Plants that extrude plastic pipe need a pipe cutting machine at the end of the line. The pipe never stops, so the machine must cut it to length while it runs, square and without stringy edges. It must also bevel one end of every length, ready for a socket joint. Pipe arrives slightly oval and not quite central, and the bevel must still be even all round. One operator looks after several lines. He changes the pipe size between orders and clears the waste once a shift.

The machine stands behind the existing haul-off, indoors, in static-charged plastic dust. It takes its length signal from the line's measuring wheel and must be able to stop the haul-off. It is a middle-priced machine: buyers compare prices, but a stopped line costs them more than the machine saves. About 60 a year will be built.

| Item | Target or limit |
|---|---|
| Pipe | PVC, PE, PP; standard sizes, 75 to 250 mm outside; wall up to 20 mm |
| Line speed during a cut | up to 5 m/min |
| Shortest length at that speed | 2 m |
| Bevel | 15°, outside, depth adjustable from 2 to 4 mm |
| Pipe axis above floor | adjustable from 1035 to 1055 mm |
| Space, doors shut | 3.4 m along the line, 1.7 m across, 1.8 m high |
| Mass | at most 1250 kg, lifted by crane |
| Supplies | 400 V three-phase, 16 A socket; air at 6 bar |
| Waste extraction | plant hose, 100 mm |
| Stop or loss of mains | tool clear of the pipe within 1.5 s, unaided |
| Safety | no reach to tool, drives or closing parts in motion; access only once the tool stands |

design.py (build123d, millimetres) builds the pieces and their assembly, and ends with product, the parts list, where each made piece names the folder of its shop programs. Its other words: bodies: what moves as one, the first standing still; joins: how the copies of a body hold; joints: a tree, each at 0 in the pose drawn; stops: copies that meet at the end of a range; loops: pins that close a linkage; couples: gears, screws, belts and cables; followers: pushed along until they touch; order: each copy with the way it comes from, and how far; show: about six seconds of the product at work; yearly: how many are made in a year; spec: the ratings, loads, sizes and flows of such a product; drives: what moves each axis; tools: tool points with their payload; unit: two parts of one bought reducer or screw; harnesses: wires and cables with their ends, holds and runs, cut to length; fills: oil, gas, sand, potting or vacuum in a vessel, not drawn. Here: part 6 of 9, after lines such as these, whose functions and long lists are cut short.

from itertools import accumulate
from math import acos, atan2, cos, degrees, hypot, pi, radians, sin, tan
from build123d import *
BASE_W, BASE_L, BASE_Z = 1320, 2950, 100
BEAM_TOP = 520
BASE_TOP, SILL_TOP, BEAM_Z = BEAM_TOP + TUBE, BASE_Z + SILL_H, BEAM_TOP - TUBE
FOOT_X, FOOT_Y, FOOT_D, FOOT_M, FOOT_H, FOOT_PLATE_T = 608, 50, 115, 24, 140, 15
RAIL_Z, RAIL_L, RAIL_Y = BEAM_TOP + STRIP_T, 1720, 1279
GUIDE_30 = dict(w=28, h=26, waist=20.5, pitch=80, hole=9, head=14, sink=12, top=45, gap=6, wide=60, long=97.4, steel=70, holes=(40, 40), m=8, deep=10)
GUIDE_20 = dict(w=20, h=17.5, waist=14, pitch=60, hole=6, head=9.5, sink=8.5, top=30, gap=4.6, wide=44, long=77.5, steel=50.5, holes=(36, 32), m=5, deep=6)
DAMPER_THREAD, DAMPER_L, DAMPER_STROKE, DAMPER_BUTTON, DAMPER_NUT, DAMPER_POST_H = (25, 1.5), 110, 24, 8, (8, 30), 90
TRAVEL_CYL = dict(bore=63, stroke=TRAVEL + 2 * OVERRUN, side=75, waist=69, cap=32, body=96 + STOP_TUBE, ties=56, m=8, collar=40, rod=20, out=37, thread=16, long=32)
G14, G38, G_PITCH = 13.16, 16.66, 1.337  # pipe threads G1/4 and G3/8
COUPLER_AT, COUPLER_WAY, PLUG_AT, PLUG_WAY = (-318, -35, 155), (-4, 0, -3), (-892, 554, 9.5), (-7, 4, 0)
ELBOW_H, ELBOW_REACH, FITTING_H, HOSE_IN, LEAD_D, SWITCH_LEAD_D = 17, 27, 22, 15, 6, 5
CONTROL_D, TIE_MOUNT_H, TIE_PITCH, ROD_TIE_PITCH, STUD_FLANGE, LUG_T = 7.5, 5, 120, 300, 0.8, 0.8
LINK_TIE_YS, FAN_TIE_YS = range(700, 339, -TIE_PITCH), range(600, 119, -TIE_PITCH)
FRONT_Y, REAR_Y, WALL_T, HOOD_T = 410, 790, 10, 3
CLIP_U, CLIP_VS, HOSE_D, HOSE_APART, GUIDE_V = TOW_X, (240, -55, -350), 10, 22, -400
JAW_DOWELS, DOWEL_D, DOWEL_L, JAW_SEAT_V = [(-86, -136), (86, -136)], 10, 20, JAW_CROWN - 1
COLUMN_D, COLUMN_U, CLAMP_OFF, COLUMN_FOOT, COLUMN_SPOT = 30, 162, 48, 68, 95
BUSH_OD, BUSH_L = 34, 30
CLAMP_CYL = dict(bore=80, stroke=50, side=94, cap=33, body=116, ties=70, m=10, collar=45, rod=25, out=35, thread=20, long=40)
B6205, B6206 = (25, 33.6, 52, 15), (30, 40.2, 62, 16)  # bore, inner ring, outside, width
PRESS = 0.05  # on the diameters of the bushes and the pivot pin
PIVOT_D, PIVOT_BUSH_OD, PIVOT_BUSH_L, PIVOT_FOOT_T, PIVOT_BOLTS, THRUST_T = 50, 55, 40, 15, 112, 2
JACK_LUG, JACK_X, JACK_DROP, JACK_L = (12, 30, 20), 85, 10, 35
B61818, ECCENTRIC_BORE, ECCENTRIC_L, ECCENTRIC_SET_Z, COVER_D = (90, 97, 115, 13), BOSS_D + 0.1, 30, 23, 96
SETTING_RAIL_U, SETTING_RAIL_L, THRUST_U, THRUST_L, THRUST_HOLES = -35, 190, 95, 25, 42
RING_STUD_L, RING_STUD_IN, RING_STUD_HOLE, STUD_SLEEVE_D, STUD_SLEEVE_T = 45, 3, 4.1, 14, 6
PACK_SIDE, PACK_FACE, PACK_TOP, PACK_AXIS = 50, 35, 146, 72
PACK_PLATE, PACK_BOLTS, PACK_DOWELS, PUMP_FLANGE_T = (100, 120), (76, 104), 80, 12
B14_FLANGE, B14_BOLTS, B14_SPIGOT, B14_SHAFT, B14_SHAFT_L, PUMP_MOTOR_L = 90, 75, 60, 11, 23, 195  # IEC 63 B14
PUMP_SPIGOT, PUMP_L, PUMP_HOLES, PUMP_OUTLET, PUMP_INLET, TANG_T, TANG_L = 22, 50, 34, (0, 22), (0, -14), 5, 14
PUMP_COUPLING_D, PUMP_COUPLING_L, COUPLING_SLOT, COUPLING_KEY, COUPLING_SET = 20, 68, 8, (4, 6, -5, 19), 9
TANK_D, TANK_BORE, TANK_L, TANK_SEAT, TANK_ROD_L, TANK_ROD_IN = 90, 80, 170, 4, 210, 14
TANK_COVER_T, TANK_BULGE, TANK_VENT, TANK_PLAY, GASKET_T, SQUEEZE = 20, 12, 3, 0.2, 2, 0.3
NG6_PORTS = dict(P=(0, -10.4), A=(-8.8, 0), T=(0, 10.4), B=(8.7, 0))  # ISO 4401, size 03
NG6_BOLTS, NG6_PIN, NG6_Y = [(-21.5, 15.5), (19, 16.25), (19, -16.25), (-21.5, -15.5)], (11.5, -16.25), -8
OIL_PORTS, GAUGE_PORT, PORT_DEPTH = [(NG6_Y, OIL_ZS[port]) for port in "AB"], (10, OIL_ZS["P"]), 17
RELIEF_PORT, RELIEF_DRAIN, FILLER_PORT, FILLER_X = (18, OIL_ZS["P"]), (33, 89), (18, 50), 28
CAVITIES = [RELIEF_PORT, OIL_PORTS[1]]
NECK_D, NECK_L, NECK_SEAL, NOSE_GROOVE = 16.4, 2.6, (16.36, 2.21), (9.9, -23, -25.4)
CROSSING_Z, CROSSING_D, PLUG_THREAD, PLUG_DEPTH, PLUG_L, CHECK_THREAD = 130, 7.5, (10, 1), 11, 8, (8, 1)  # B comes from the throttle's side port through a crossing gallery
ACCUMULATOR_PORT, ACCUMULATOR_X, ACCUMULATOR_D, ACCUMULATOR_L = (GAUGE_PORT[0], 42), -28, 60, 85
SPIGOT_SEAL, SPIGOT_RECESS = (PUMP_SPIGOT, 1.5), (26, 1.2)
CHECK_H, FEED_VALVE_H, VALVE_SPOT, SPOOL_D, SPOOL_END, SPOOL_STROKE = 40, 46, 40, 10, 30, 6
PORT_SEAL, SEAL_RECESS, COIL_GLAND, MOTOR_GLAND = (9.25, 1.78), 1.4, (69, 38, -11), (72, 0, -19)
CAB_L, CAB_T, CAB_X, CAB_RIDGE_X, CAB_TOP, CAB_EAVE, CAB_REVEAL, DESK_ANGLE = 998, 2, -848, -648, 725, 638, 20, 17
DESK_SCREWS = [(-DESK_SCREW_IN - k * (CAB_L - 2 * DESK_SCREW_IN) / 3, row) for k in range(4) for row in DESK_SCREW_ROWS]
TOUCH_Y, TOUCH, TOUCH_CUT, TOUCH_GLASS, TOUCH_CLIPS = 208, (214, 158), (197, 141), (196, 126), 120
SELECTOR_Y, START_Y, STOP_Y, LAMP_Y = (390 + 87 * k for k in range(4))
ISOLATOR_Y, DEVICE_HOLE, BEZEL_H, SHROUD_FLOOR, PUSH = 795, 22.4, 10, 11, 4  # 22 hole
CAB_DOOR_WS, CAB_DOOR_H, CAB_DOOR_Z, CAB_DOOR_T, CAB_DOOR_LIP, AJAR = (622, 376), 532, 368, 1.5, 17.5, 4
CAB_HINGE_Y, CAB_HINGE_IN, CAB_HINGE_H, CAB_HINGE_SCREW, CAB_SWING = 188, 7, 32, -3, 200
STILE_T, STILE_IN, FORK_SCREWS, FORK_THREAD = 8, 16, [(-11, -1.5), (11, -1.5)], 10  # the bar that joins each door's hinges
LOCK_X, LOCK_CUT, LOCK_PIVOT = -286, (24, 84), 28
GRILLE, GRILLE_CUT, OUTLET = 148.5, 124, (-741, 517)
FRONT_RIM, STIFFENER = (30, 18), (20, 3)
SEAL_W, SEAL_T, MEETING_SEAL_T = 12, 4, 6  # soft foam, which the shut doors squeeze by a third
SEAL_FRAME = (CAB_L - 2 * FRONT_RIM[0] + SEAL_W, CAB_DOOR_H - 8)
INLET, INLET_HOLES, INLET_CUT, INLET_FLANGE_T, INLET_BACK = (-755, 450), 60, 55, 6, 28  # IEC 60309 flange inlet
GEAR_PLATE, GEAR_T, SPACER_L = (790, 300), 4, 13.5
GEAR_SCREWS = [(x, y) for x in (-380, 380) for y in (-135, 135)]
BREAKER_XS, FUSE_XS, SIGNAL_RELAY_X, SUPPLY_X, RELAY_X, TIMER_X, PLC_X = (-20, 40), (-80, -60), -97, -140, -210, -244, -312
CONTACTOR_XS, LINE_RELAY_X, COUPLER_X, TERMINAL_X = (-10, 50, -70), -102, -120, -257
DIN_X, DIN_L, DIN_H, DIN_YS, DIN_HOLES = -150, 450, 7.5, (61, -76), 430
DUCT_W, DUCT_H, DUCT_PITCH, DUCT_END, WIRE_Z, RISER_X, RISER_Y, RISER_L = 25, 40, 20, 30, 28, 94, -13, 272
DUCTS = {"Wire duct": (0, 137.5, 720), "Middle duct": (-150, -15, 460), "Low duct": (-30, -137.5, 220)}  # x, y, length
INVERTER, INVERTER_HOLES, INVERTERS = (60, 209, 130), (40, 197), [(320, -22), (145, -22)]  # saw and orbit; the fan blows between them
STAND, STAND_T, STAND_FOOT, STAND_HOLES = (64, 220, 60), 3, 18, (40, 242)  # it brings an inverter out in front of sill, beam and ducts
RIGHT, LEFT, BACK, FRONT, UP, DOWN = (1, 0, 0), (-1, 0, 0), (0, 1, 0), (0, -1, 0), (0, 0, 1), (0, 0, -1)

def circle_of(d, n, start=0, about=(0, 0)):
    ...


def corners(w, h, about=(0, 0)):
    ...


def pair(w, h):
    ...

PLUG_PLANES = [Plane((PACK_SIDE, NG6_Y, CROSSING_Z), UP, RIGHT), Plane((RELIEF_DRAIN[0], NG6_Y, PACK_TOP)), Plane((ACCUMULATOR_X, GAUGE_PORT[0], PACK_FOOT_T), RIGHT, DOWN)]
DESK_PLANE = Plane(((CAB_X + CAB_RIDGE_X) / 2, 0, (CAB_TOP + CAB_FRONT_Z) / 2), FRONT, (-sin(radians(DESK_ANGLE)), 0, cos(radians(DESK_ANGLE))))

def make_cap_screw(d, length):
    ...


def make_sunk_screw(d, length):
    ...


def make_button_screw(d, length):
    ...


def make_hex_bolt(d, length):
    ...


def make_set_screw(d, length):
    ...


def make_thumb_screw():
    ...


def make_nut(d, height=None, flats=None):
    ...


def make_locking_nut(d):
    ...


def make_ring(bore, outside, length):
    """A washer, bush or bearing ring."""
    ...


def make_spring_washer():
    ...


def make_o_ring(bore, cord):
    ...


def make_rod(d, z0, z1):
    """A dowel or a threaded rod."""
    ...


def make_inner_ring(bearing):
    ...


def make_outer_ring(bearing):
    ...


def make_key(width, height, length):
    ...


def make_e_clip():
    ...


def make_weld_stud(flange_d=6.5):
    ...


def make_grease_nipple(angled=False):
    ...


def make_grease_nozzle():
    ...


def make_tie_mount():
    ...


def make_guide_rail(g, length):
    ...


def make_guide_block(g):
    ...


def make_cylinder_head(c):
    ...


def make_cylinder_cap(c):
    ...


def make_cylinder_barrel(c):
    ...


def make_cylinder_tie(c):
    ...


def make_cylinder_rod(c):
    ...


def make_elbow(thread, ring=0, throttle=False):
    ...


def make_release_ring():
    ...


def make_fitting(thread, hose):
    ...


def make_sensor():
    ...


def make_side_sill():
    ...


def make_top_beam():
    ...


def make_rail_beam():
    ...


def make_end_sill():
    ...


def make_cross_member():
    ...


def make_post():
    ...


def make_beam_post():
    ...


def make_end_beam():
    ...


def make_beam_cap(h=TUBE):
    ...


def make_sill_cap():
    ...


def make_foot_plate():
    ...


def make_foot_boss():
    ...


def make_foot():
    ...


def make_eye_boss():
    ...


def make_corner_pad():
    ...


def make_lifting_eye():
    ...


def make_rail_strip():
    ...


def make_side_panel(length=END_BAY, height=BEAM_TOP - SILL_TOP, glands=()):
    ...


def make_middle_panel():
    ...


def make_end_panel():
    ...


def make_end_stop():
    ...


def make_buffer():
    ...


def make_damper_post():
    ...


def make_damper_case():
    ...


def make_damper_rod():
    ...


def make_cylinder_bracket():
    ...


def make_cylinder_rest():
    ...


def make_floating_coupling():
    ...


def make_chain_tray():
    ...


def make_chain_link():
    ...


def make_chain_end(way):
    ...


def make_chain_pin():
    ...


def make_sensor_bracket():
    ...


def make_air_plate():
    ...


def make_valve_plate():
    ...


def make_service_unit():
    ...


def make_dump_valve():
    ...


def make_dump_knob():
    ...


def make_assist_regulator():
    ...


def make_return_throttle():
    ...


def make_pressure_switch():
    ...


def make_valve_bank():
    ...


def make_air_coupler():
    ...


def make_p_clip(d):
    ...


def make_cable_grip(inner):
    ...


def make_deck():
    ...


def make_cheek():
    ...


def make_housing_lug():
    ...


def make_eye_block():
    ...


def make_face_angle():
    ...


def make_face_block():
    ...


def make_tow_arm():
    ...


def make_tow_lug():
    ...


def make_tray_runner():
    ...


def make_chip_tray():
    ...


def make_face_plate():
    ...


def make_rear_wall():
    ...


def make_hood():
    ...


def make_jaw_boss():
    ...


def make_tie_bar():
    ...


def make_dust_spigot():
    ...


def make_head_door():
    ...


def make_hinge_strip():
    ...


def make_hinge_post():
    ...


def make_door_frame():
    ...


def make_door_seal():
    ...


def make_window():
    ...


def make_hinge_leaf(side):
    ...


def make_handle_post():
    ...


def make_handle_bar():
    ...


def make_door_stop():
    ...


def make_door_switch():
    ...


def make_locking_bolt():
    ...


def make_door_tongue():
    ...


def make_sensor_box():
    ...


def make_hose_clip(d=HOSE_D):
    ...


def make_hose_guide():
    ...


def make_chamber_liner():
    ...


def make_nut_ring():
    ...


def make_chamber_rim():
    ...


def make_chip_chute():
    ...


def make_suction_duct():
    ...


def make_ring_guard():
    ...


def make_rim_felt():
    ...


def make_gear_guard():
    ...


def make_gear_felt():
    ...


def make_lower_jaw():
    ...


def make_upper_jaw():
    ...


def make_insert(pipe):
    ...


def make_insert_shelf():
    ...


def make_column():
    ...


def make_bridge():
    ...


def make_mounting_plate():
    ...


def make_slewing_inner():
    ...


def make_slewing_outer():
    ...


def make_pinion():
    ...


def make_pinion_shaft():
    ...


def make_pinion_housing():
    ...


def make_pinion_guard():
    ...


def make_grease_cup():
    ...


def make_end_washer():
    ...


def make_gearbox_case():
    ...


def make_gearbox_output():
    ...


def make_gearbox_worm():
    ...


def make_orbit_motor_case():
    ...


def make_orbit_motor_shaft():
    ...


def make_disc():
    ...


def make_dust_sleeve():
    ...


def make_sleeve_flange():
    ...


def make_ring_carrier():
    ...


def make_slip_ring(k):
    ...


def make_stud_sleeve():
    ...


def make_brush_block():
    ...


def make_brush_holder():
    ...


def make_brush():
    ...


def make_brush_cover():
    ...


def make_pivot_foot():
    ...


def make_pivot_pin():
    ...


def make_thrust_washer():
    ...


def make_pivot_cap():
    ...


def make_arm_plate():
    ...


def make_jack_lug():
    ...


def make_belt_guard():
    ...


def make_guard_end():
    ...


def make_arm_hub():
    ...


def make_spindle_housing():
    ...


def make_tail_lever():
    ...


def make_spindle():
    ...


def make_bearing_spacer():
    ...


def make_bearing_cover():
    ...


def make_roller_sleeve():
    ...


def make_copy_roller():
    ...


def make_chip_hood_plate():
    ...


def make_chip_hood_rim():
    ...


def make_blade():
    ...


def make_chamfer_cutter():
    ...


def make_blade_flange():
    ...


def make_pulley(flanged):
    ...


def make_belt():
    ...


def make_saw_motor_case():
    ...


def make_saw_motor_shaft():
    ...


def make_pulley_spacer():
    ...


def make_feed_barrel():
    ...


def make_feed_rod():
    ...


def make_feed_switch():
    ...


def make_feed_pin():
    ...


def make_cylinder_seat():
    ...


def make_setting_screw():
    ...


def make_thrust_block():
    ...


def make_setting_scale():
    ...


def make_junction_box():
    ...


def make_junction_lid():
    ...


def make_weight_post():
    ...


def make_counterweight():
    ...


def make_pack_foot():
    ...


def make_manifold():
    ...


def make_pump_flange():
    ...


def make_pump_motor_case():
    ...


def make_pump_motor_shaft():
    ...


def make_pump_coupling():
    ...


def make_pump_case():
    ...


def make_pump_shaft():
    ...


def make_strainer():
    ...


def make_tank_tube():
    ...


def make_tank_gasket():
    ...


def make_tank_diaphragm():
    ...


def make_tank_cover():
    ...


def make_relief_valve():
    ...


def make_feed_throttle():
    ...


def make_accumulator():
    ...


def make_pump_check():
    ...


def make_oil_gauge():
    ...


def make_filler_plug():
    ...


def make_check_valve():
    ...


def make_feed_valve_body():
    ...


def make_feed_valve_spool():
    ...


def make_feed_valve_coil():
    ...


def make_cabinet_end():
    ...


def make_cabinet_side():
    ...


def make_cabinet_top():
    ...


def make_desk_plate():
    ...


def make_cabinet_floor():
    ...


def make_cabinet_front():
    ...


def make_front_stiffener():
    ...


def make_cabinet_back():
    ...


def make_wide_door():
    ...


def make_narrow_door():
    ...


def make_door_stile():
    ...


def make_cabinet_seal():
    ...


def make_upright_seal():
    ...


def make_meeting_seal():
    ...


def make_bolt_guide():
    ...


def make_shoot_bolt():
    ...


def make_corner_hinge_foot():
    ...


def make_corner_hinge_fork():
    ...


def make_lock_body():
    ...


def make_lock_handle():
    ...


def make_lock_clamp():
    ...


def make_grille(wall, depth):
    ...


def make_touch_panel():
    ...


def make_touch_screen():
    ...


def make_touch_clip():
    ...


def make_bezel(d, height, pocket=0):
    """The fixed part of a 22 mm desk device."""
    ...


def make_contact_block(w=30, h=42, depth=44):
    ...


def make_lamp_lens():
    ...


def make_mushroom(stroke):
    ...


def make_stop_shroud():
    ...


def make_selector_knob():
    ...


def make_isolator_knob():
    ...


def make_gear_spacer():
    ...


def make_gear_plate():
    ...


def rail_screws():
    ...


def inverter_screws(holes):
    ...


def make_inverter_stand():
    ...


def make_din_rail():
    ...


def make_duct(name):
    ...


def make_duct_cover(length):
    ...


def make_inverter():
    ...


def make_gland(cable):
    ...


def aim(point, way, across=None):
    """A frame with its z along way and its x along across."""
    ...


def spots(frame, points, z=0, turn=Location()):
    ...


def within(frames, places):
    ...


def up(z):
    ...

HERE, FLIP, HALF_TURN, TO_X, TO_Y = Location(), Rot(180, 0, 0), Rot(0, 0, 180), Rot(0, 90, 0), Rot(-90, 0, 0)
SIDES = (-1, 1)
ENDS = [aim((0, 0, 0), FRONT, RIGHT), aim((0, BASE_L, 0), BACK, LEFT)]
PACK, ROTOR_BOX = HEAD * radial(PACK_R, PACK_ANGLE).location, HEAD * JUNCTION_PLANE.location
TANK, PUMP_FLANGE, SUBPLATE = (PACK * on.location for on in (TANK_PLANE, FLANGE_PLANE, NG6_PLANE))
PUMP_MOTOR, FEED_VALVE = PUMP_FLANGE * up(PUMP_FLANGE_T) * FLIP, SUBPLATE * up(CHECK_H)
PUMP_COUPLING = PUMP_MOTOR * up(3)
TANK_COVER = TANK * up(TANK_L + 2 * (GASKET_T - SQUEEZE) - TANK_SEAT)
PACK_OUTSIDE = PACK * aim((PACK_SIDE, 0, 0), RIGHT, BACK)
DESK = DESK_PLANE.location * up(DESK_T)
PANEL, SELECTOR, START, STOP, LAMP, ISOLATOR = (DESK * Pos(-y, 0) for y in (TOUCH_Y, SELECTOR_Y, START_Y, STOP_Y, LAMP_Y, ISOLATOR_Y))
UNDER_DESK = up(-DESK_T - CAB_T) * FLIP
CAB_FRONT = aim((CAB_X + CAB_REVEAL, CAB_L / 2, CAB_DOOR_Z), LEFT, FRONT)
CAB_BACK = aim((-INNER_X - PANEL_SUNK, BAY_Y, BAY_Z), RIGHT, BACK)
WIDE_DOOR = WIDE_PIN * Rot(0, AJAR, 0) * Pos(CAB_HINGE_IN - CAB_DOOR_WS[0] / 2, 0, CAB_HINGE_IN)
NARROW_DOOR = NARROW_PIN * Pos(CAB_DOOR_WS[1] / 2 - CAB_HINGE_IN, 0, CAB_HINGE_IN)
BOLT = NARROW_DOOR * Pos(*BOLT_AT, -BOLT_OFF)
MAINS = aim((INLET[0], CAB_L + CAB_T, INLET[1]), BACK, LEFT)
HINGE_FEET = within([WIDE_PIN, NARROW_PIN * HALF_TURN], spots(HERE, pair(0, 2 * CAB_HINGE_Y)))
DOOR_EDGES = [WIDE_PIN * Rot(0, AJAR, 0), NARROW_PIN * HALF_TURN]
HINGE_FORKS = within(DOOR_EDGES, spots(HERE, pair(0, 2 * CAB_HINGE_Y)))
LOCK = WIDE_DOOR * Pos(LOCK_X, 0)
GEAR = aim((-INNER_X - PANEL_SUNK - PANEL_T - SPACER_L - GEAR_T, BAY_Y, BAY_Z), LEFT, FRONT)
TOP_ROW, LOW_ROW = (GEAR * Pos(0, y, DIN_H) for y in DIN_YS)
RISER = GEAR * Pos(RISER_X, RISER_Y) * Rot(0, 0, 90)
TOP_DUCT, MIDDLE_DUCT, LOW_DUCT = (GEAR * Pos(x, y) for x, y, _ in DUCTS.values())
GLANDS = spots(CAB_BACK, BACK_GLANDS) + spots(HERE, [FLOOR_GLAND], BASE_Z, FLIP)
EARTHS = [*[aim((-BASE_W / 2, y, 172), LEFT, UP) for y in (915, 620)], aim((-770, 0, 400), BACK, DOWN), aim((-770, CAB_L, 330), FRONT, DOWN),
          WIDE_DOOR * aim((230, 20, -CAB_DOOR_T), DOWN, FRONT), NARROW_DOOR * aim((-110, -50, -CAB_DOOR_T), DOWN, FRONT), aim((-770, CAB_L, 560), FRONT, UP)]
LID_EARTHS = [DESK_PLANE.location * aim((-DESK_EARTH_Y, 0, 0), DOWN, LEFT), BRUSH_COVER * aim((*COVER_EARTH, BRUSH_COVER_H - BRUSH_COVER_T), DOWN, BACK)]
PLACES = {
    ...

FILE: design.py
    "Pump motor screw": spots(PUMP_MOTOR, circle_of(B14_BOLTS, 4, 45), PUMP_FLANGE_T),
    "Pump coupling": [PUMP_COUPLING],
    "Coupling set screw": [PUMP_COUPLING * aim((0, -B14_SHAFT / 2 - 4, COUPLING_SET), FRONT)],
    "Gear pump case": [TANK],
    "Gear pump shaft": [TANK],
    "Gear pump screw": spots(TANK, pair(PUMP_HOLES, 0), PUMP_L),
    "Strainer": spots(TANK, [PUMP_INLET], PUMP_L),
    "Tank gasket": [TANK],
    "Tank tube": [TANK * up(GASKET_T - SQUEEZE)],
    "Tank diaphragm": [TANK_COVER * up(TANK_SEAT - GASKET_T)],
    "Tank cover": [TANK_COVER],
    "Tank rod": spots(TANK, corners(*PACK_BOLTS), TANK_SEAT + TANK_ROD_L - TANK_ROD_IN),
    "Tank nut": spots(TANK_COVER, corners(*PACK_BOLTS), TANK_COVER_T),
    "Port seal": within(spots(TANK, [PUMP_OUTLET]) + within([SUBPLATE, FEED_VALVE], spots(HERE, NG6_PORTS.values())), [up(SEAL_RECESS / 2)]),
    "Spigot seal": [TANK * up(-SPIGOT_RECESS[1] / 2)],
    "Check valve": [SUBPLATE],
    "Feed valve body": [FEED_VALVE],
    "Feed valve spool": [FEED_VALVE],
    "Feed valve coil": [FEED_VALVE],
    "Feed valve screw": spots(FEED_VALVE, NG6_BOLTS, VALVE_SPOT),
    "Relief valve": spots(PACK_OUTSIDE, [RELIEF_PORT]),
    "Feed throttle": spots(PACK_OUTSIDE, OIL_PORTS[1:]),
    "Neck seal": spots(PACK_OUTSIDE, CAVITIES, -NECK_L / 2),
    "Nose seal": spots(PACK_OUTSIDE, CAVITIES, sum(NOSE_GROOVE[1:]) / 2),
    "Filler plug": spots(PACK_OUTSIDE, [FILLER_PORT]),
    "Accumulator": [PACK * aim((-PACK_SIDE, *ACCUMULATOR_PORT), LEFT, UP)],
    "Pump check": spots(TANK, [PUMP_OUTLET], -0.5),
    "Gallery plug": [PACK * on.location * up(-0.5) for on in PLUG_PLANES],
    "Oil gauge": [PACK * aim((-PACK_SIDE, *GAUGE_PORT), LEFT, UP)],
    "Pack elbow": [PACK * aim((-PACK_SIDE, *port), LEFT, FRONT) for port in OIL_PORTS],
    # Cabinet
    "Cabinet back": [CAB_BACK],
    "Cabinet floor": [up(BASE_Z)],
    "Cabinet end": [ENDS[0]],
    "Cabinet side": [ENDS[0] * up(-CAB_L)],
    "Cabinet front": [CAB_FRONT],
    "Front stiffener": [CAB_FRONT * aim((0, CAB_DOOR_H / 2 - FRONT_RIM[1], -CAB_T), DOWN, LEFT)],
    "Cabinet top": [HERE],
    "Cabinet seal": spots(CAB_FRONT, pair(0, SEAL_FRAME[1])),
    "Upright seal": spots(CAB_FRONT, pair(SEAL_FRAME[0], 0)),
    "Desk plate": [DESK_PLANE.location],
    "Desk screw": spots(DESK, DESK_SCREWS),
    "Desk nut": spots(DESK, DESK_SCREWS, 0, UNDER_DESK),
    "Corner hinge foot": HINGE_FEET,
    "Corner hinge screw": within(HINGE_FEET, [Pos(CAB_HINGE_SCREW, 0, CAB_HINGE_IN - CAB_REVEAL - CAB_T) * FLIP]),
    "Corner hinge fork": HINGE_FORKS,
    "Door stile": DOOR_EDGES,
    "Stile screw": within(HINGE_FORKS, [aim((-STILE_IN - STILE_T, *at), LEFT, UP) for at in FORK_SCREWS]),
    "Wide door": [WIDE_DOOR],
    "Narrow door": [NARROW_DOOR],
    "Meeting seal": [NARROW_DOOR * Pos(CAB_DOOR_WS[1] / 2, 0, SEAL_T - CAB_REVEAL + SEAL_W / 2) * TO_X],
    "Bolt guide": [BOLT],
    "Shoot bolt": [BOLT],
    "Lock body": [LOCK],
    "Lock handle": [LOCK * Pos(0, LOCK_PIVOT)],
    "Lock clip": [LOCK],
    "Filter fan": [WIDE_DOOR],
    "Outlet filter": spots(ENDS[0], [OUTLET], CAB_T),
    "Touch panel": [PANEL],
    "Touch screen": [PANEL],
    "Touch panel clip": within([PANEL, PANEL * HALF_TURN], [Pos(s * TOUCH_CLIPS / 2, TOUCH_CUT[1] / 2) for s in SIDES]),
    "Selector bezel": [SELECTOR],
    "Selector knob": [SELECTOR * up(BEZEL_H)],
    "Start bezel": [START],
    "Start button": [START * up(BEZEL_H)],
    "Stop shroud": [STOP],
    "Stop button": [STOP * up(SHROUD_FLOOR)],
    "Lamp bezel": [LAMP],
    "Lamp lens": [LAMP * up(5)],
    "Contact block": within([SELECTOR, START, STOP, LAMP], [UNDER_DESK]),
    "Isolator bezel": [ISOLATOR],
    "Isolator knob": [ISOLATOR * up(BEZEL_H)],
    "Isolator block": [ISOLATOR * UNDER_DESK],
    "Gear spacer": spots(GEAR, GEAR_SCREWS, -GEAR_T - SPACER_L),
    "Gear plate": [GEAR],
    "Gear plate screw": spots(GEAR, GEAR_SCREWS),
    "DIN rail": spots(GEAR, [(DIN_X, y) for y in DIN_YS]),
    "Wire duct": [TOP_DUCT],
    "Middle duct": [MIDDLE_DUCT],
    "Low duct": [LOW_DUCT],
    "Riser duct": [RISER],
    "Wire duct cover": [TOP_DUCT * up(DUCT_H)],
    "Middle duct cover": [MIDDLE_DUCT * up(DUCT_H)],
    "Low duct cover": [LOW_DUCT * up(DUCT_H)],
    "Riser duct cover": [RISER * up(DUCT_H)],
    "Gear screw": spots(GEAR, rail_screws(), 1) + spots(GEAR, inverter_screws(STAND_HOLES), STAND_T),
    "Inverter screw": spots(GEAR, inverter_screws(INVERTER_HOLES), STAND[2] + 3),
    "Saw inverter": spots(GEAR, INVERTERS[:1], STAND[2]),
    "Orbit inverter": spots(GEAR, INVERTERS[1:], STAND[2]),
    "Inverter stand": spots(GEAR, INVERTERS),
    "Motor breaker": [TOP_ROW * Pos(x, 0) for x in BREAKER_XS],
    "Control breaker": [TOP_ROW * Pos(FUSE_XS[0], 0)],
    "Pump breaker": [TOP_ROW * Pos(FUSE_XS[1], 0)],
    "Power supply": [TOP_ROW * Pos(SUPPLY_X, 0)],
    "Safety relay": [TOP_ROW * Pos(RELAY_X, 0)],
    "Controller": [TOP_ROW * Pos(PLC_X, 0)],
    "Contactor": [LOW_ROW * Pos(x, 0) for x in CONTACTOR_XS],
    "Valve relay": [LOW_ROW * Pos(COUPLER_X, 0)],
    "Line relay": [LOW_ROW * Pos(LINE_RELAY_X, 0)],
    "Signal relay": [TOP_ROW * Pos(SIGNAL_RELAY_X, 0)],
    "Safety timer": [TOP_ROW * Pos(TIMER_X, 0)],
    "Terminal row": [LOW_ROW * Pos(TERMINAL_X, 0)],
    "Lead gland": GLANDS[4:],
    "Cabinet gland": GLANDS[:2],
    "Control gland": GLANDS[2:4],
    "Cabinet gland nut": within(GLANDS, [up(-CAB_T) * FLIP]),
    "Mains inlet": [MAINS],
    "Inlet screw": spots(MAINS, corners(INLET_HOLES, INLET_HOLES), INLET_FLANGE_T),
    "Inlet nut": spots(MAINS, corners(INLET_HOLES, INLET_HOLES), -CAB_T, FLIP),
    "Earth stud": EARTHS,
    "Earth nut": within(EARTHS, [up(STUD_FLANGE + LUG_T)]),
    "Desk earth stud": LID_EARTHS[:1],
    "Cover earth stud": LID_EARTHS[1:],
    "Lid earth nut": within(LID_EARTHS, [up(STUD_FLANGE + LUG_T)]),
    "Desk tie mount": [aim((-BASE_W / 2, y + 50, BASE_TOP - 21), LEFT, DOWN) for y in (ISOLATOR_Y, LAMP_Y, STOP_Y, START_Y, SELECTOR_Y, TOUCH_Y)],
    "Link tie mount": [aim((-BASE_W / 2, y, BEAM_TOP + 21), LEFT, DOWN) for y in LINK_TIE_YS],
    "Fan tie mount": [aim((-BASE_W / 2, y, 140), LEFT, DOWN) for y in FAN_TIE_YS] + [aim((-750, 0, 140), BACK, UP)],
    "Door tie mount": [WIDE_DOOR * aim((170, -130, -CAB_DOOR_T), DOWN, FRONT)],
    "Encoder plug": [aim(PLUG_AT, PLUG_WAY)],
}
# A standard part that serves in several places is one piece, whose copies are numbered through
SHARED = {
    "Tie mount": ["Sensor tie mount", "Hose tie mount", "Wall tie mount", "Desk tie mount", "Link tie mount", "Fan tie mount", "Door tie mount"],
    "Plain nut": ["Fixed grip nut", "Tray clip nut", "P-clip nut", "Inlet nut"],
    "Gland nut": ["Brush gland nut", "Box gland nut", "Cabinet gland nut"],
    "Sensor nut": ["Travel sensor nut", "Orbit sensor nut"],
    "Stud nut": ["Ring stud nut", "Ring lug nut"],
    "Saddle clip": ["Tray clip", "Disc clip", "Hose clip", "Rear clip"],
    "Sensor flag": ["Travel flag", "Orbit flag"],
    "Grip screw": ["Fixed grip screw", "Moving grip screw"],
    "Button screw M4x8": ["Scale screw", "Gear screw", "Inverter screw"],
    "Button screw M5x10": ["Brush cover screw", "Belt guard screw", "Corner hinge screw", "Shell screw"],
    "Button screw M6x12": ["Chain tow screw", "Tray screw", "Air unit screw"],
    "Button screw M6x16": ["Buffer screw", "Chain screw"],
    "Cap screw M10x25": ["Tow screw", "Wall screw"],
    "Cap screw M12x50": ["Column screw", "Counterweight screw"],
    "Cap screw M6x25": ["Pump flange screw", "Pinion guard screw"],
    "Cap screw M8x20": ["Deck screw", "Insert screw"],
    "Cap screw M8x25": ["Rail screw", "Power pack screw"],
    "Button screw M4x12": ["Sleeve screw", "Lid screw", "Band screw"],
    "Button screw M4x16": ["Window screw", "Carrier screw", "Stile screw"],
    "Button screw M5x16": ["Handle screw", "Inlet screw"],
    "Sunk screw M5x16": ["Liner screw", "Bearing cover screw"],
    "End screw": ["Pinion screw", "Pulley screw"],
    "End washer": ["Pinion washer", "Pulley washer"],
    "Clip screw": ["Clip screw", "Disc clip screw"],
    "Locking nut M6": ["Chain nut", "Tank nut"],
    "Dowel": ["Jaw dowel", "Cheek dowel"],
    "Port seal": ["Port seal", "Nose seal"],
    "Clip stud": ["Clip stud", "Tray stud"],
    "Earth stud": ["Earth stud", "Cover earth stud"],
    "Earth nut": ["Earth nut", "Head earth nut", "Lid earth nut"],
    "Lead gland": ["Lead gland", "Wall gland"],
    "Control gland": ["Control gland", "Pump gland", "Pack gland"],
    "Power gland": ["Cabinet gland", "Brush gland", "Saw gland"],
    "Proximity sensor": ["Travel sensor", "Orbit sensor"],
    "Wide washer": ["Brush block washer", "Pinion guard washer"],
}
COPIES = {name: [f"{name}-{k + 1}" for k in range(len(places))] for name, places in PLACES.items()}
for shared, uses in SHARED.items():
    gathered = []
    for use in uses:
        COPIES[use] = [f"{shared}-{len(gathered) + k + 1}" for k in range(len(PLACES[use]))]
        gathered += PLACES[use]
    PLACES[shared] = gathered


def copies(name, piece):
    return [place * piece for place in PLACES[name]]


if __name__ == "__main__":
    assembly = Compound(children=[
        *copies("Side sill", make_side_sill()),  # Side sill
        *copies("End sill", make_end_sill()),  # End sill
        *copies("Cross member", make_cross_member()),  # Cross member
        *copies("Post", make_post()),  # Post
        *copies("Beam post", make_beam_post()),  # Beam post
        *copies("Rail beam", make_rail_beam()),  # Rail beam
        *copies("End beam", make_end_beam()),  # End beam
        *copies("Top beam", make_top_beam()),  # Top beam
        *copies("Beam cap", make_beam_cap()),  # Beam cap
        *copies("Sill cap", make_sill_cap()),  # Sill cap
        *copies("Foot boss", make_foot_boss()),  # Foot boss
        *copies("Foot plate", make_foot_plate()),  # Foot plate
        *copies("Foot", make_foot()),  # Foot
        *copies("Foot nut", make_nut(FOOT_M, 12)),  # Foot nut
        *copies("Eye boss", make_eye_boss()),  # Eye boss
        *copies("Rail strip", make_rail_strip()),  # Rail strip
        *copies("Corner pad", make_corner_pad()),  # Corner pad
        *copies("Lifting eye", make_lifting_eye()),  # Lifting eye
        *copies("Side panel", make_side_panel()),  # Side panel
        *copies("Middle panel", make_middle_panel()),  # Middle panel
        *copies("End panel", make_end_panel()),  # End panel
        *copies("End stop", make_end_stop()),  # End stop
        *copies("Buffer", make_buffer()),  # Buffer
        *copies("Buffer washer", make_ring(6.4, 12, 1.6)),  # Buffer washer
        *copies("Button screw M6x16", make_button_screw(6, 16)),  # Button screw M6x16
        *copies("Damper post", make_damper_post()),  # Damper post
        *copies("Shock absorber", make_damper_case()),  # Shock absorber
        *copies("Shock absorber rod", make_damper_rod()),  # Shock absorber rod
        *copies("Damper nut", make_nut(DAMPER_THREAD[0], *DAMPER_NUT)),  # Damper nut
        *copies("Guide rail", make_guide_rail(GUIDE_30, RAIL_L)),  # Guide rail
        *copies("Guide block", make_guide_block(GUIDE_30)),  # Guide block
        *copies("Block nipple", make_grease_nipple(angled=True)),  # Block nipple
        *copies("Cap screw M8x25", make_cap_screw(8, 25)),  # Cap screw M8x25
        *copies("Cylinder bracket", make_cylinder_bracket()),  # Cylinder bracket
        *copies("Cylinder rest", make_cylinder_rest()),  # Cylinder rest
        *copies("Travel cylinder head", make_cylinder_head(TRAVEL_CYL)),  # Travel cylinder head
        *copies("Travel cylinder cap", make_cylinder_cap(TRAVEL_CYL)),  # Travel cylinder cap
        *copies("Travel cylinder barrel", make_cylinder_barrel(TRAVEL_CYL)),  # Travel cylinder barrel
        *copies("Travel cylinder tie", make_cylinder_tie(TRAVEL_CYL)),  # Travel cylinder tie
        *copies("Travel cylinder rod", make_cylinder_rod(TRAVEL_CYL)),  # Travel cylinder rod
        *copies("Travel cylinder screw", make_cap_screw(8, 30)),  # Travel cylinder screw
        *copies("Travel elbow", make_elbow(G38, 3, throttle=True)),  # Travel elbow
        *copies("Travel elbow ring", make_release_ring()),  # Travel elbow ring
        *copies("Floating coupling", make_floating_coupling()),  # Floating coupling
        *copies("Coupling nut", make_nut(16, 8)),  # Coupling nut
        *copies("Chain tray", make_chain_tray()),  # Chain tray
        *copies("Fixed chain end", make_chain_end(-1)),  # Fixed chain end
        *copies("Chain link", make_chain_link()),  # Chain link
        *copies("Towed chain end", make_chain_end(1)),  # Towed chain end
        *copies("Chain pin", make_chain_pin()),  # Chain pin
        *copies("Button screw M6x12", make_button_screw(6, 12)),  # Button screw M6x12
        *copies("Locking nut M6", make_locking_nut(6)),  # Locking nut M6
        *copies("Fixed grip", make_cable_grip(1)),  # Fixed grip
        *copies("Grip screw", make_cap_screw(5, 40)),  # Grip screw
        *copies("Plain nut", make_nut(5)),  # Plain nut
        *copies("Moving grip", make_cable_grip(-1)),  # Moving grip
        *copies("Sensor bracket", make_sensor_bracket()),  # Sensor bracket
        *copies("Proximity sensor", make_sensor()),  # Proximity sensor
        *copies("Sensor nut", make_nut(18, 4, 24)),  # Sensor nut
        *copies("Tie mount", make_tie_mount()),  # Tie mount
        *copies("Saddle clip", make_hose_clip()),  # Saddle clip
        *copies("Air plate", make_air_plate()),  # Air plate
        *copies("Valve plate", make_valve_plate()),  # Valve plate
        *copies("Service unit", make_service_unit()),  # Service unit
        *copies("Dump valve", make_dump_valve()),  # Dump valve
        *copies("Dump knob", make_dump_knob()),  # Dump knob
        *copies("Valve bank", make_valve_bank()),  # Valve bank
        *copies("Assist regulator", make_assist_regulator()),  # Assist regulator
        *copies("Pressure switch", make_pressure_switch()),  # Pressure switch
        *copies("Supply fitting", make_fitting(G38, 12)),  # Supply fitting

        *copies("Valve fitting", make_fitting(G14, HOSE_D)),  # Valve fitting
        *copies("Return throttle", make_return_throttle()),  # Return throttle
        *copies("Air coupler", make_air_coupler()),  # Air coupler
        *copies("Clip stud", make_weld_stud()),  # Clip stud
        *copies("P-clip", make_p_clip(12)),  # P-clip
        *copies("Deck", make_deck()),  # Deck
        *copies("Cap screw M8x20", make_cap_screw(8, 20)),  # Cap screw M8x20
        *copies("Cheek", make_cheek()),  # Cheek
        *copies("Face angle", make_face_angle()),  # Face angle
        *copies("Face block", make_face_block()),  # Face block
        *copies("Sensor flag", make_hex_bolt(12, 16)),  # Sensor flag
        *copies("Tow arm", make_tow_arm()),  # Tow arm
        *copies("Tow lug", make_tow_lug()),  # Tow lug
        *copies("Cap screw M10x25", make_cap_screw(10, 25)),  # Cap screw M10x25
        *copies("Tray runner", make_tray_runner()),  # Tray runner
        *copies("Runner screw", make_sunk_screw(5, 25)),  # Runner screw
        *copies("Chip tray", make_chip_tray()),  # Chip tray
        *copies("Rear wall", make_rear_wall()),  # Rear wall
        *copies("Dust spigot", make_dust_spigot()),  # Dust spigot
        *copies("Tie bar", make_tie_bar()),  # Tie bar
        *copies("Rear screw", make_sunk_screw(8, 30)),  # Rear screw
        *copies("Face plate", make_face_plate()),  # Face plate
        *copies("Face screw", make_sunk_screw(6, 25)),  # Face screw
        *copies("Hood", make_hood()),  # Hood
        *copies("Housing lug", make_housing_lug()),  # Housing lug
        *copies("Eye block", make_eye_block()),  # Eye block
        *copies("Eye plug", make_set_screw(12, 16)),  # Eye plug
        *copies("Door frame", make_door_frame()),  # Door frame
        *copies("Door seal", make_door_seal()),  # Door seal
        *copies("Hinge post", make_hinge_post()),  # Hinge post
        *copies("Door stop", make_door_stop()),  # Door stop
        *copies("Door switch", make_door_switch()),  # Door switch
        *copies("Locking bolt", make_locking_bolt()),  # Locking bolt
        *copies("Switch screw", make_cap_screw(4, 45)),  # Switch screw
        *copies("Fixed leaf", make_hinge_leaf(-1)),  # Fixed leaf
        *copies("Fixed leaf screw", make_sunk_screw(4, 16)),  # Fixed leaf screw
        *copies("Door leaf", make_hinge_leaf(1)),  # Door leaf
        *copies("Door leaf screw", make_sunk_screw(4, 12)),  # Door leaf screw
        *copies("Head door", make_head_door()),  # Head door
        *copies("Hinge strip", make_hinge_strip()),  # Hinge strip
        *copies("Window", make_window()),  # Window
        *copies("Button screw M4x16", make_button_screw(4, 16)),  # Button screw M4x16
        *copies("Window nut", make_locking_nut(4)),  # Window nut
        *copies("Handle post", make_handle_post()),  # Handle post
        *copies("Handle bar", make_handle_bar()),  # Handle bar
        *copies("Door tongue", make_door_tongue()),  # Door tongue
        *copies("Button screw M5x16", make_button_screw(5, 16)),  # Button screw M5x16
        *copies("Hose guide", make_hose_guide()),  # Hose guide
        *copies("Clip screw", make_button_screw(5, 10)),  # Clip screw
        *copies("Sensor box", make_sensor_box()),  # Sensor box
        *copies("Sensor box screw", make_cap_screw(4, 25)),  # Sensor box screw
        *copies("Chamber liner", make_chamber_liner()),  # Chamber liner
        *copies("Nut ring", make_nut_ring()),  # Nut ring
        *copies("Chamber rim", make_chamber_rim()),  # Chamber rim
        *copies("Chip chute", make_chip_chute()),  # Chip chute
        *copies("Suction duct", make_suction_duct()),  # Suction duct
        *copies("Chamber screw", make_cap_screw(12, 20)),  # Chamber screw
        *copies("Sunk screw M5x16", make_sunk_screw(5, 16)),  # Sunk screw M5x16
        *copies("Ring guard", make_ring_guard()),  # Ring guard
        *copies("Rim felt", make_rim_felt()),  # Rim felt
        *copies("Gear guard", make_gear_guard()),  # Gear guard
        *copies("Gear felt", make_gear_felt()),  # Gear felt
        *copies("Lower jaw", make_lower_jaw()),  # Lower jaw
        *copies("Jaw boss", make_jaw_boss()),  # Jaw boss
        *copies("Dowel", make_rod(DOWEL_D, 0, DOWEL_L)),  # Dowel
        *copies("Jaw screw", make_cap_screw(12, 90)),  # Jaw screw
        *copies("Column", make_column()),  # Column
        *copies("Cap screw M12x50", make_cap_screw(12, 50)),  # Cap screw M12x50
        *copies("Upper jaw", make_upper_jaw()),  # Upper jaw
        *copies("Jaw bush", make_ring(COLUMN_D + 0.04, BUSH_OD + PRESS, BUSH_L)),  # Jaw bush
        *copies("Bridge", make_bridge()),  # Bridge
        *copies("Bridge washer", make_spring_washer()),  # Bridge washer
        *copies("Bridge screw", make_cap_screw(12, 40)),  # Bridge screw
        *copies("Clamp cylinder head", make_cylinder_head(CLAMP_CYL)),  # Clamp cylinder head
        *copies("Clamp cylinder cap", make_cylinder_cap(CLAMP_CYL)),  # Clamp cylinder cap
        *copies("Clamp cylinder barrel", make_cylinder_barrel(CLAMP_CYL)),  # Clamp cylinder barrel
        *copies("Clamp cylinder tie", make_cylinder_tie(CLAMP_CYL)),  # Clamp cylinder tie
        *copies("Clamp cylinder rod", make_cylinder_rod(CLAMP_CYL)),  # Clamp cylinder rod
        *copies("Clamp rod nut", make_nut(20, 10)),  # Clamp rod nut
        *copies("Clamp cylinder screw", make_cap_screw(10, 35)),  # Clamp cylinder screw
        *copies("Clamp elbow", make_elbow(G38, 3)),  # Clamp elbow
        *copies("Clamp elbow ring", make_release_ring()),  # Clamp elbow ring
        *copies("Insert shelf", make_insert_shelf()),  # Insert shelf
        *copies("Insert 225", make_insert(225)),  # Insert 225
        *copies("Insert 200", make_insert(200)),  # Insert 200
        *copies("Insert 180", make_insert(180)),  # Insert 180
        *copies("Insert 160", make_insert(160)),  # Insert 160
        *copies("Insert 140", make_insert(140)),  # Insert 140
        *copies("Insert 125", make_insert(125)),  # Insert 125
        *copies("Insert 110", make_insert(110)),  # Insert 110
        *copies("Insert 90", make_insert(90)),  # Insert 90
        *copies("Insert 75", make_insert(75)),  # Insert 75
        *copies("Mounting plate", make_mounting_plate()),  # Mounting plate
        *copies("Pinion guard", make_pinion_guard()),  # Pinion guard
        *copies("Ring nipple", make_grease_nipple()),  # Ring nipple
        *copies("Grease nozzle", make_grease_nozzle()),  # Grease nozzle
        *copies("Grease cup", make_grease_cup()),  # Grease cup
        *copies("Mounting screw", make_cap_screw(10, 30)),  # Mounting screw
        *copies("Slewing inner ring", make_slewing_inner()),  # Slewing inner ring
        *copies("Slewing outer ring", make_slewing_outer()),  # Slewing outer ring
        *copies("Slewing screw", make_cap_screw(12, 65)),  # Slewing screw
        *copies("Pinion", make_pinion()),  # Pinion
        *copies("Pinion shaft", make_pinion_shaft()),  # Pinion shaft
        *copies("Pinion key", make_key(8, 7, 28)),  # Pinion key
        *copies("Gearbox key", make_key(8, 7, 80)),  # Gearbox key
        *copies("End washer", make_end_washer()),  # End washer
        *copies("End screw", make_sunk_screw(8, 20)),  # End screw
        *copies("Pinion bearing inner", make_inner_ring(B6206)),  # Pinion bearing inner
        *copies("Pinion bearing outer", make_outer_ring(B6206)),  # Pinion bearing outer
        *copies("Pinion housing", make_pinion_housing()),  # Pinion housing
        *copies("Pinion housing screw", make_hex_bolt(8, 30)),  # Pinion housing screw
        *copies("Gearbox case", make_gearbox_case()),  # Gearbox case
        *copies("Gearbox output", make_gearbox_output()),  # Gearbox output
        *copies("Gearbox worm", make_gearbox_worm()),  # Gearbox worm
        *copies("Gearbox bolt", make_hex_bolt(8, 25)),  # Gearbox bolt
        *copies("Orbit motor case", make_orbit_motor_case()),  # Orbit motor case
        *copies("Orbit motor shaft", make_orbit_motor_shaft()),  # Orbit motor shaft
        *copies("Orbit motor bolt", make_hex_bolt(10, 35)),  # Orbit motor bolt
        *copies("Orbit motor nut", make_locking_nut(10)),  # Orbit motor nut
        *copies("Brush block", make_brush_block()),  # Brush block
        *copies("Wide washer", make_ring(6.4, 18, 1.6)),  # Wide washer
        *copies("Brush block screw", make_cap_screw(6, 20)),  # Brush block screw
        *copies("Brush holder", make_brush_holder()),  # Brush holder
        *copies("Brush", make_brush()),  # Brush
        *copies("Brush set screw", make_set_screw(4, 8)),  # Brush set screw
        *copies("Head earth stud", make_rod(5, 1 - WALL_T, 11)),  # Head earth stud
        *copies("Brush cover", make_brush_cover()),  # Brush cover
        *copies("Button screw M5x10", make_button_screw(5, 10)),  # Button screw M5x10
        *copies("Gland nut", make_nut(20, 5, 26)),  # Gland nut
        *copies("Disc", make_disc()),  # Disc
        *copies("Disc screw", make_sunk_screw(12, 35)),  # Disc screw
        *copies("Dust sleeve", make_dust_sleeve()),  # Dust sleeve
        *copies("Sleeve flange", make_sleeve_flange()),  # Sleeve flange
        *copies("Button screw M4x12", make_button_screw(4, 12)),  # Button screw M4x12
        *copies("Ring carrier", make_ring_carrier()),  # Ring carrier
        *copies("Slip ring U", make_slip_ring(0)),  # Slip ring U
        *copies("Slip ring V", make_slip_ring(1)),  # Slip ring V
        *copies("Slip ring W", make_slip_ring(2)),  # Slip ring W
        *copies("Slip ring pump", make_slip_ring(3)),  # Slip ring pump
        *copies("Slip ring valve", make_slip_ring(4)),  # Slip ring valve
        *copies("Slip ring signal", make_slip_ring(5)),  # Slip ring signal
        *copies("Slip ring neutral", make_slip_ring(6)),  # Slip ring neutral
        *copies("Slip ring earth", make_slip_ring(7)),  # Slip ring earth
        *copies("Ring stud", make_rod(4, -RING_STUD_L, 0)),  # Ring stud
        *copies("Stud sleeve", make_stud_sleeve()),  # Stud sleeve
        *copies("Earth sleeve", make_stud_sleeve()),  # Earth sleeve
        *copies("Stud nut", make_nut(4)),  # Stud nut
        *copies("Pivot foot", make_pivot_foot()),  # Pivot foot
        *copies("Pivot foot screw", make_sunk_screw(10, 30)),  # Pivot foot screw
        *copies("Pivot pin", make_pivot_pin()),  # Pivot pin
        *copies("Thrust washer", make_thrust_washer()),  # Thrust washer
        *copies("Pivot cap", make_pivot_cap()),  # Pivot cap
        *copies("Pivot cap screw", make_cap_screw(12, 30)),  # Pivot cap screw
        *copies("Arm plate", make_arm_plate()),  # Arm plate
        *copies("Arm hub", make_arm_hub()),  # Arm hub
        *copies("Pivot bush", make_ring(PIVOT_D + 0.02, PIVOT_BUSH_OD + PRESS, PIVOT_BUSH_L)),  # Pivot bush
        *copies("Tail lever", make_tail_lever()),  # Tail lever
        *copies("Spindle housing", make_spindle_housing()),  # Spindle housing
        *copies("Spindle bearing outer", make_outer_ring(B6205)),  # Spindle bearing outer
        *copies("Spindle bearing inner", make_inner_ring(B6205)),  # Spindle bearing inner
        *copies("Bearing spacer", make_bearing_spacer()),  # Bearing spacer
        *copies("Bearing cover", make_bearing_cover()),  # Bearing cover
        *copies("Roller sleeve", make_roller_sleeve()),  # Roller sleeve
        *copies("Roller set screw", make_set_screw(8, 10)),  # Roller set screw
        *copies("Roller bearing inner", make_inner_ring(B61818)),  # Roller bearing inner
        *copies("Roller bearing outer", make_outer_ring(B61818)),  # Roller bearing outer
        *copies("Copy roller", make_copy_roller()),  # Copy roller
        *copies("Chip hood plate", make_chip_hood_plate()),  # Chip hood plate
        *copies("Chip hood rim", make_chip_hood_rim()),  # Chip hood rim
        *copies("Chip hood screw", make_button_screw(4, 6)),  # Chip hood screw
        *copies("Spindle", make_spindle()),  # Spindle
        *copies("Blade key", make_key(8, 7, 25)),  # Blade key
        *copies("Chamfer cutter", make_chamfer_cutter()),  # Chamfer cutter
        *copies("Saw blade", make_blade()),  # Saw blade
        *copies("Blade flange", make_blade_flange()),  # Blade flange
        *copies("Blade nut", make_nut(24)),  # Blade nut
        *copies("Pulley key", make_key(6, 6, 25)),  # Pulley key
        *copies("Spindle pulley", make_pulley(flanged=False)),  # Spindle pulley
        *copies("Pulley", make_pulley(flanged=True)),  # Pulley
        *copies("Belt", make_belt()),  # Belt
        *copies("Saw motor case", make_saw_motor_case()),  # Saw motor case
        *copies("Saw motor shaft", make_saw_motor_shaft()),  # Saw motor shaft
        *copies("Saw motor washer", make_ring(8.4, 16, 1.6)),  # Saw motor washer
        *copies("Saw motor screw", make_cap_screw(8, 45)),  # Saw motor screw
        *copies("Saw motor nut", make_locking_nut(8)),  # Saw motor nut
        *copies("Pulley spacer", make_pulley_spacer()),  # Pulley spacer
        *copies("Jack lug", make_jack_lug()),  # Jack lug
        *copies("Jack screw", make_hex_bolt(8, JACK_L)),  # Jack screw
        *copies("Jack nut", make_nut(8)),  # Jack nut
        *copies("Belt guard", make_belt_guard()),  # Belt guard
        *copies("Guard end", make_guard_end()),  # Guard end
        *copies("Setting rail", make_guide_rail(GUIDE_20, SETTING_RAIL_L)),  # Setting rail
        *copies("Setting rail screw", make_cap_screw(5, 20)),  # Setting rail screw
        *copies("Setting block", make_guide_block(GUIDE_20)),  # Setting block
        *copies("Cylinder seat", make_cylinder_seat()),  # Cylinder seat
        *copies("Seat screw", make_cap_screw(5, 50)),  # Seat screw
        *copies("Setting screw", make_setting_screw()),  # Setting screw
        *copies("Stop washer", make_ring(8.4, 24, 2)),  # Stop washer
        *copies("Stop washer screw", make_button_screw(8, 12)),  # Stop washer screw
        *copies("Setting washer", make_ring(17, 30, 3)),  # Setting washer
        *copies("Setting nut", make_locking_nut(16)),  # Setting nut
        *copies("Thrust block", make_thrust_block()),  # Thrust block
        *copies("Thrust block screw", make_cap_screw(10, 80)),  # Thrust block screw
        *copies("Setting lock", make_thumb_screw()),  # Setting lock
        *copies("Setting scale", make_setting_scale()),  # Setting scale
        *copies("Button screw M4x8", make_button_screw(4, 8)),  # Button screw M4x8
        *copies("Feed cylinder barrel", make_feed_barrel()),  # Feed cylinder barrel
        *copies("Feed cylinder rod", make_feed_rod()),  # Feed cylinder rod
        *copies("Feed switch", make_feed_switch()),  # Feed switch
        *copies("Feed pin", make_feed_pin()),  # Feed pin
        *copies("Feed pin clip", make_e_clip()),  # Feed pin clip
        *copies("Feed fitting", make_fitting(G14, HOSE_D)),  # Feed fitting
        *copies("Junction box", make_junction_box()),  # Junction box
        *copies("Junction lid", make_junction_lid()),  # Junction lid
        *copies("Switch gland", make_gland(SWITCH_LEAD_D)),  # Switch gland
        *copies("Rim clip", make_hose_clip(CONTROL_D)),  # Rim clip
        *copies("Lead clip", make_p_clip(SWITCH_LEAD_D)),  # Lead clip
        *copies("Weight post", make_weight_post()),  # Weight post
        *copies("Counterweight", make_counterweight()),  # Counterweight
        *copies("Pack foot", make_pack_foot()),  # Pack foot
        *copies("Manifold", make_manifold()),  # Manifold
        *copies("Manifold screw", make_sunk_screw(8, 25)),  # Manifold screw
        *copies("Pump flange", make_pump_flange()),  # Pump flange
        *copies("Flange dowel", make_rod(5, 0, 20)),  # Flange dowel
        *copies("Cap screw M6x25", make_cap_screw(6, 25)),  # Cap screw M6x25
        *copies("Pump motor case", make_pump_motor_case()),  # Pump motor case
        *copies("Pump motor shaft", make_pump_motor_shaft()),  # Pump motor shaft
        *copies("Pump motor screw", make_sunk_screw(5, 20)),  # Pump motor screw
        *copies("Pump coupling", make_pump_coupling()),  # Pump coupling
        *copies("Coupling set screw", make_set_screw(4, 4)),  # Coupling set screw
        *copies("Gear pump case", make_pump_case()),  # Gear pump case
        *copies("Gear pump shaft", make_pump_shaft()),  # Gear pump shaft
        *copies("Gear pump screw", make_cap_screw(5, 60)),  # Gear pump screw
        *copies("Strainer", make_strainer()),  # Strainer
        *copies("Tank gasket", make_tank_gasket()),  # Tank gasket
        *copies("Tank tube", make_tank_tube()),  # Tank tube
        *copies("Tank diaphragm", make_tank_diaphragm()),  # Tank diaphragm
        *copies("Tank cover", make_tank_cover()),  # Tank cover
        *copies("Tank rod", make_rod(6, -TANK_ROD_L, 0)),  # Tank rod
        *copies("Port seal", make_o_ring(*PORT_SEAL)),  # Port seal
        *copies("Spigot seal", make_o_ring(*SPIGOT_SEAL)),  # Spigot seal
        *copies("Check valve", make_check_valve()),  # Check valve
        *copies("Feed valve body", make_feed_valve_body()),  # Feed valve body
        *copies("Feed valve spool", make_feed_valve_spool()),  # Feed valve spool
        *copies("Feed valve coil", make_feed_valve_coil()),  # Feed valve coil
        *copies("Feed valve screw", make_cap_screw(5, 90)),  # Feed valve screw
        *copies("Relief valve", make_relief_valve()),  # Relief valve
        *copies("Feed throttle", make_feed_throttle()),  # Feed throttle
        *copies("Neck seal", make_o_ring(*NECK_SEAL)),  # Neck seal
        *copies("Filler plug", make_filler_plug()),  # Filler plug
        *copies("Accumulator", make_accumulator()),  # Accumulator
        *copies("Pump check", make_pump_check()),  # Pump check
        *copies("Gallery plug", make_set_screw(PLUG_THREAD[0], PLUG_L)),  # Gallery plug
        *copies("Oil gauge", make_oil_gauge()),  # Oil gauge
        *copies("Pack elbow", make_elbow(G14)),  # Pack elbow
        *copies("Cabinet back", make_cabinet_back()),  # Cabinet back
        *copies("Cabinet floor", make_cabinet_floor()),  # Cabinet floor
        *copies("Cabinet end", make_cabinet_end()),  # Cabinet end
        *copies("Cabinet side", make_cabinet_side()),  # Cabinet side
        *copies("Cabinet front", make_cabinet_front()),  # Cabinet front
        *copies("Front stiffener", make_front_stiffener()),  # Front stiffener
        *copies("Cabinet top", make_cabinet_top()),  # Cabinet top
        *copies("Cabinet seal", make_cabinet_seal()),  # Cabinet seal
        *copies("Upright seal", make_upright_seal()),  # Upright seal
        *copies("Desk plate", make_desk_plate()),  # Desk plate
        *copies("Desk screw", make_button_screw(6, 10)),  # Desk screw
        *copies("Desk nut", make_nut(6)),  # Desk nut
        *copies("Corner hinge foot", make_corner_hinge_foot()),  # Corner hinge foot
        *copies("Corner hinge fork", make_corner_hinge_fork()),  # Corner hinge fork
        *copies("Door stile", make_door_stile()),  # Door stile
        *copies("Wide door", make_wide_door()),  # Wide door
        *copies("Narrow door", make_narrow_door()),  # Narrow door
        *copies("Meeting seal", make_meeting_seal()),  # Meeting seal
        *copies("Bolt guide", make_bolt_guide()),  # Bolt guide
        *copies("Shoot bolt", make_shoot_bolt()),  # Shoot bolt
        *copies("Lock body", make_lock_body()),  # Lock body
        *copies("Lock handle", make_lock_handle()),  # Lock handle
        *copies("Lock clip", make_lock_clamp()),  # Lock clip
        *copies("Filter fan", make_grille(CAB_DOOR_T, 47)),  # Filter fan
        *copies("Outlet filter", make_grille(CAB_T, 0)),  # Outlet filter
        *copies("Touch panel", make_touch_panel()),  # Touch panel
        *copies("Touch screen", make_touch_screen()),  # Touch screen
        *copies("Touch panel clip", make_touch_clip()),  # Touch panel clip
        *copies("Selector bezel", make_bezel(29, BEZEL_H, 8)),  # Selector bezel
        *copies("Selector knob", make_selector_knob()),  # Selector knob
        *copies("Start bezel", make_bezel(29, BEZEL_H, 12)),  # Start bezel
        *copies("Start button", make_mushroom(PUSH)),  # Start button
        *copies("Stop shroud", make_stop_shroud()),  # Stop shroud
        *copies("Stop button", make_mushroom(PUSH)),  # Stop button
        *copies("Lamp bezel", make_bezel(29, 5)),  # Lamp bezel
        *copies("Lamp lens", make_lamp_lens()),  # Lamp lens
        *copies("Contact block", make_contact_block()),  # Contact block
        *copies("Isolator bezel", make_bezel(66, BEZEL_H, 8)),  # Isolator bezel
        *copies("Isolator knob", make_isolator_knob()),  # Isolator knob
        *copies("Isolator block", make_contact_block(52, 52, 65)),  # Isolator block
        *copies("Gear spacer", make_gear_spacer()),  # Gear spacer
        *copies("Gear plate", make_gear_plate()),  # Gear plate
        *copies("Gear plate screw", make_button_screw(8, 16)),  # Gear plate screw
        *copies("DIN rail", make_din_rail()),  # DIN rail
        *copies("Wire duct", make_duct("Wire duct")),  # Wire duct
        *copies("Middle duct", make_duct("Middle duct")),  # Middle duct
        *copies("Low duct", make_duct("Low duct")),  # Low duct
        *copies("Riser duct", make_duct("Riser duct")),  # Riser duct
        *copies("Wire duct cover", make_duct_cover(DUCTS["Wire duct"][2] - 4)),  # Wire duct cover
        *copies("Middle duct cover", make_duct_cover(DUCTS["Middle duct"][2] - 4)),  # Middle duct cover
        *copies("Low duct cover", make_duct_cover(DUCTS["Low duct"][2] - 4)),  # Low duct cover
        *copies("Riser duct cover", make_duct_cover(RISER_L - 4)),  # Riser duct cover
        *copies("Saw inverter", make_inverter()),  # Saw inverter
        *copies("Orbit inverter", make_inverter()),  # Orbit inverter
        *copies("Inverter stand", make_inverter_stand()),  # Inverter stand
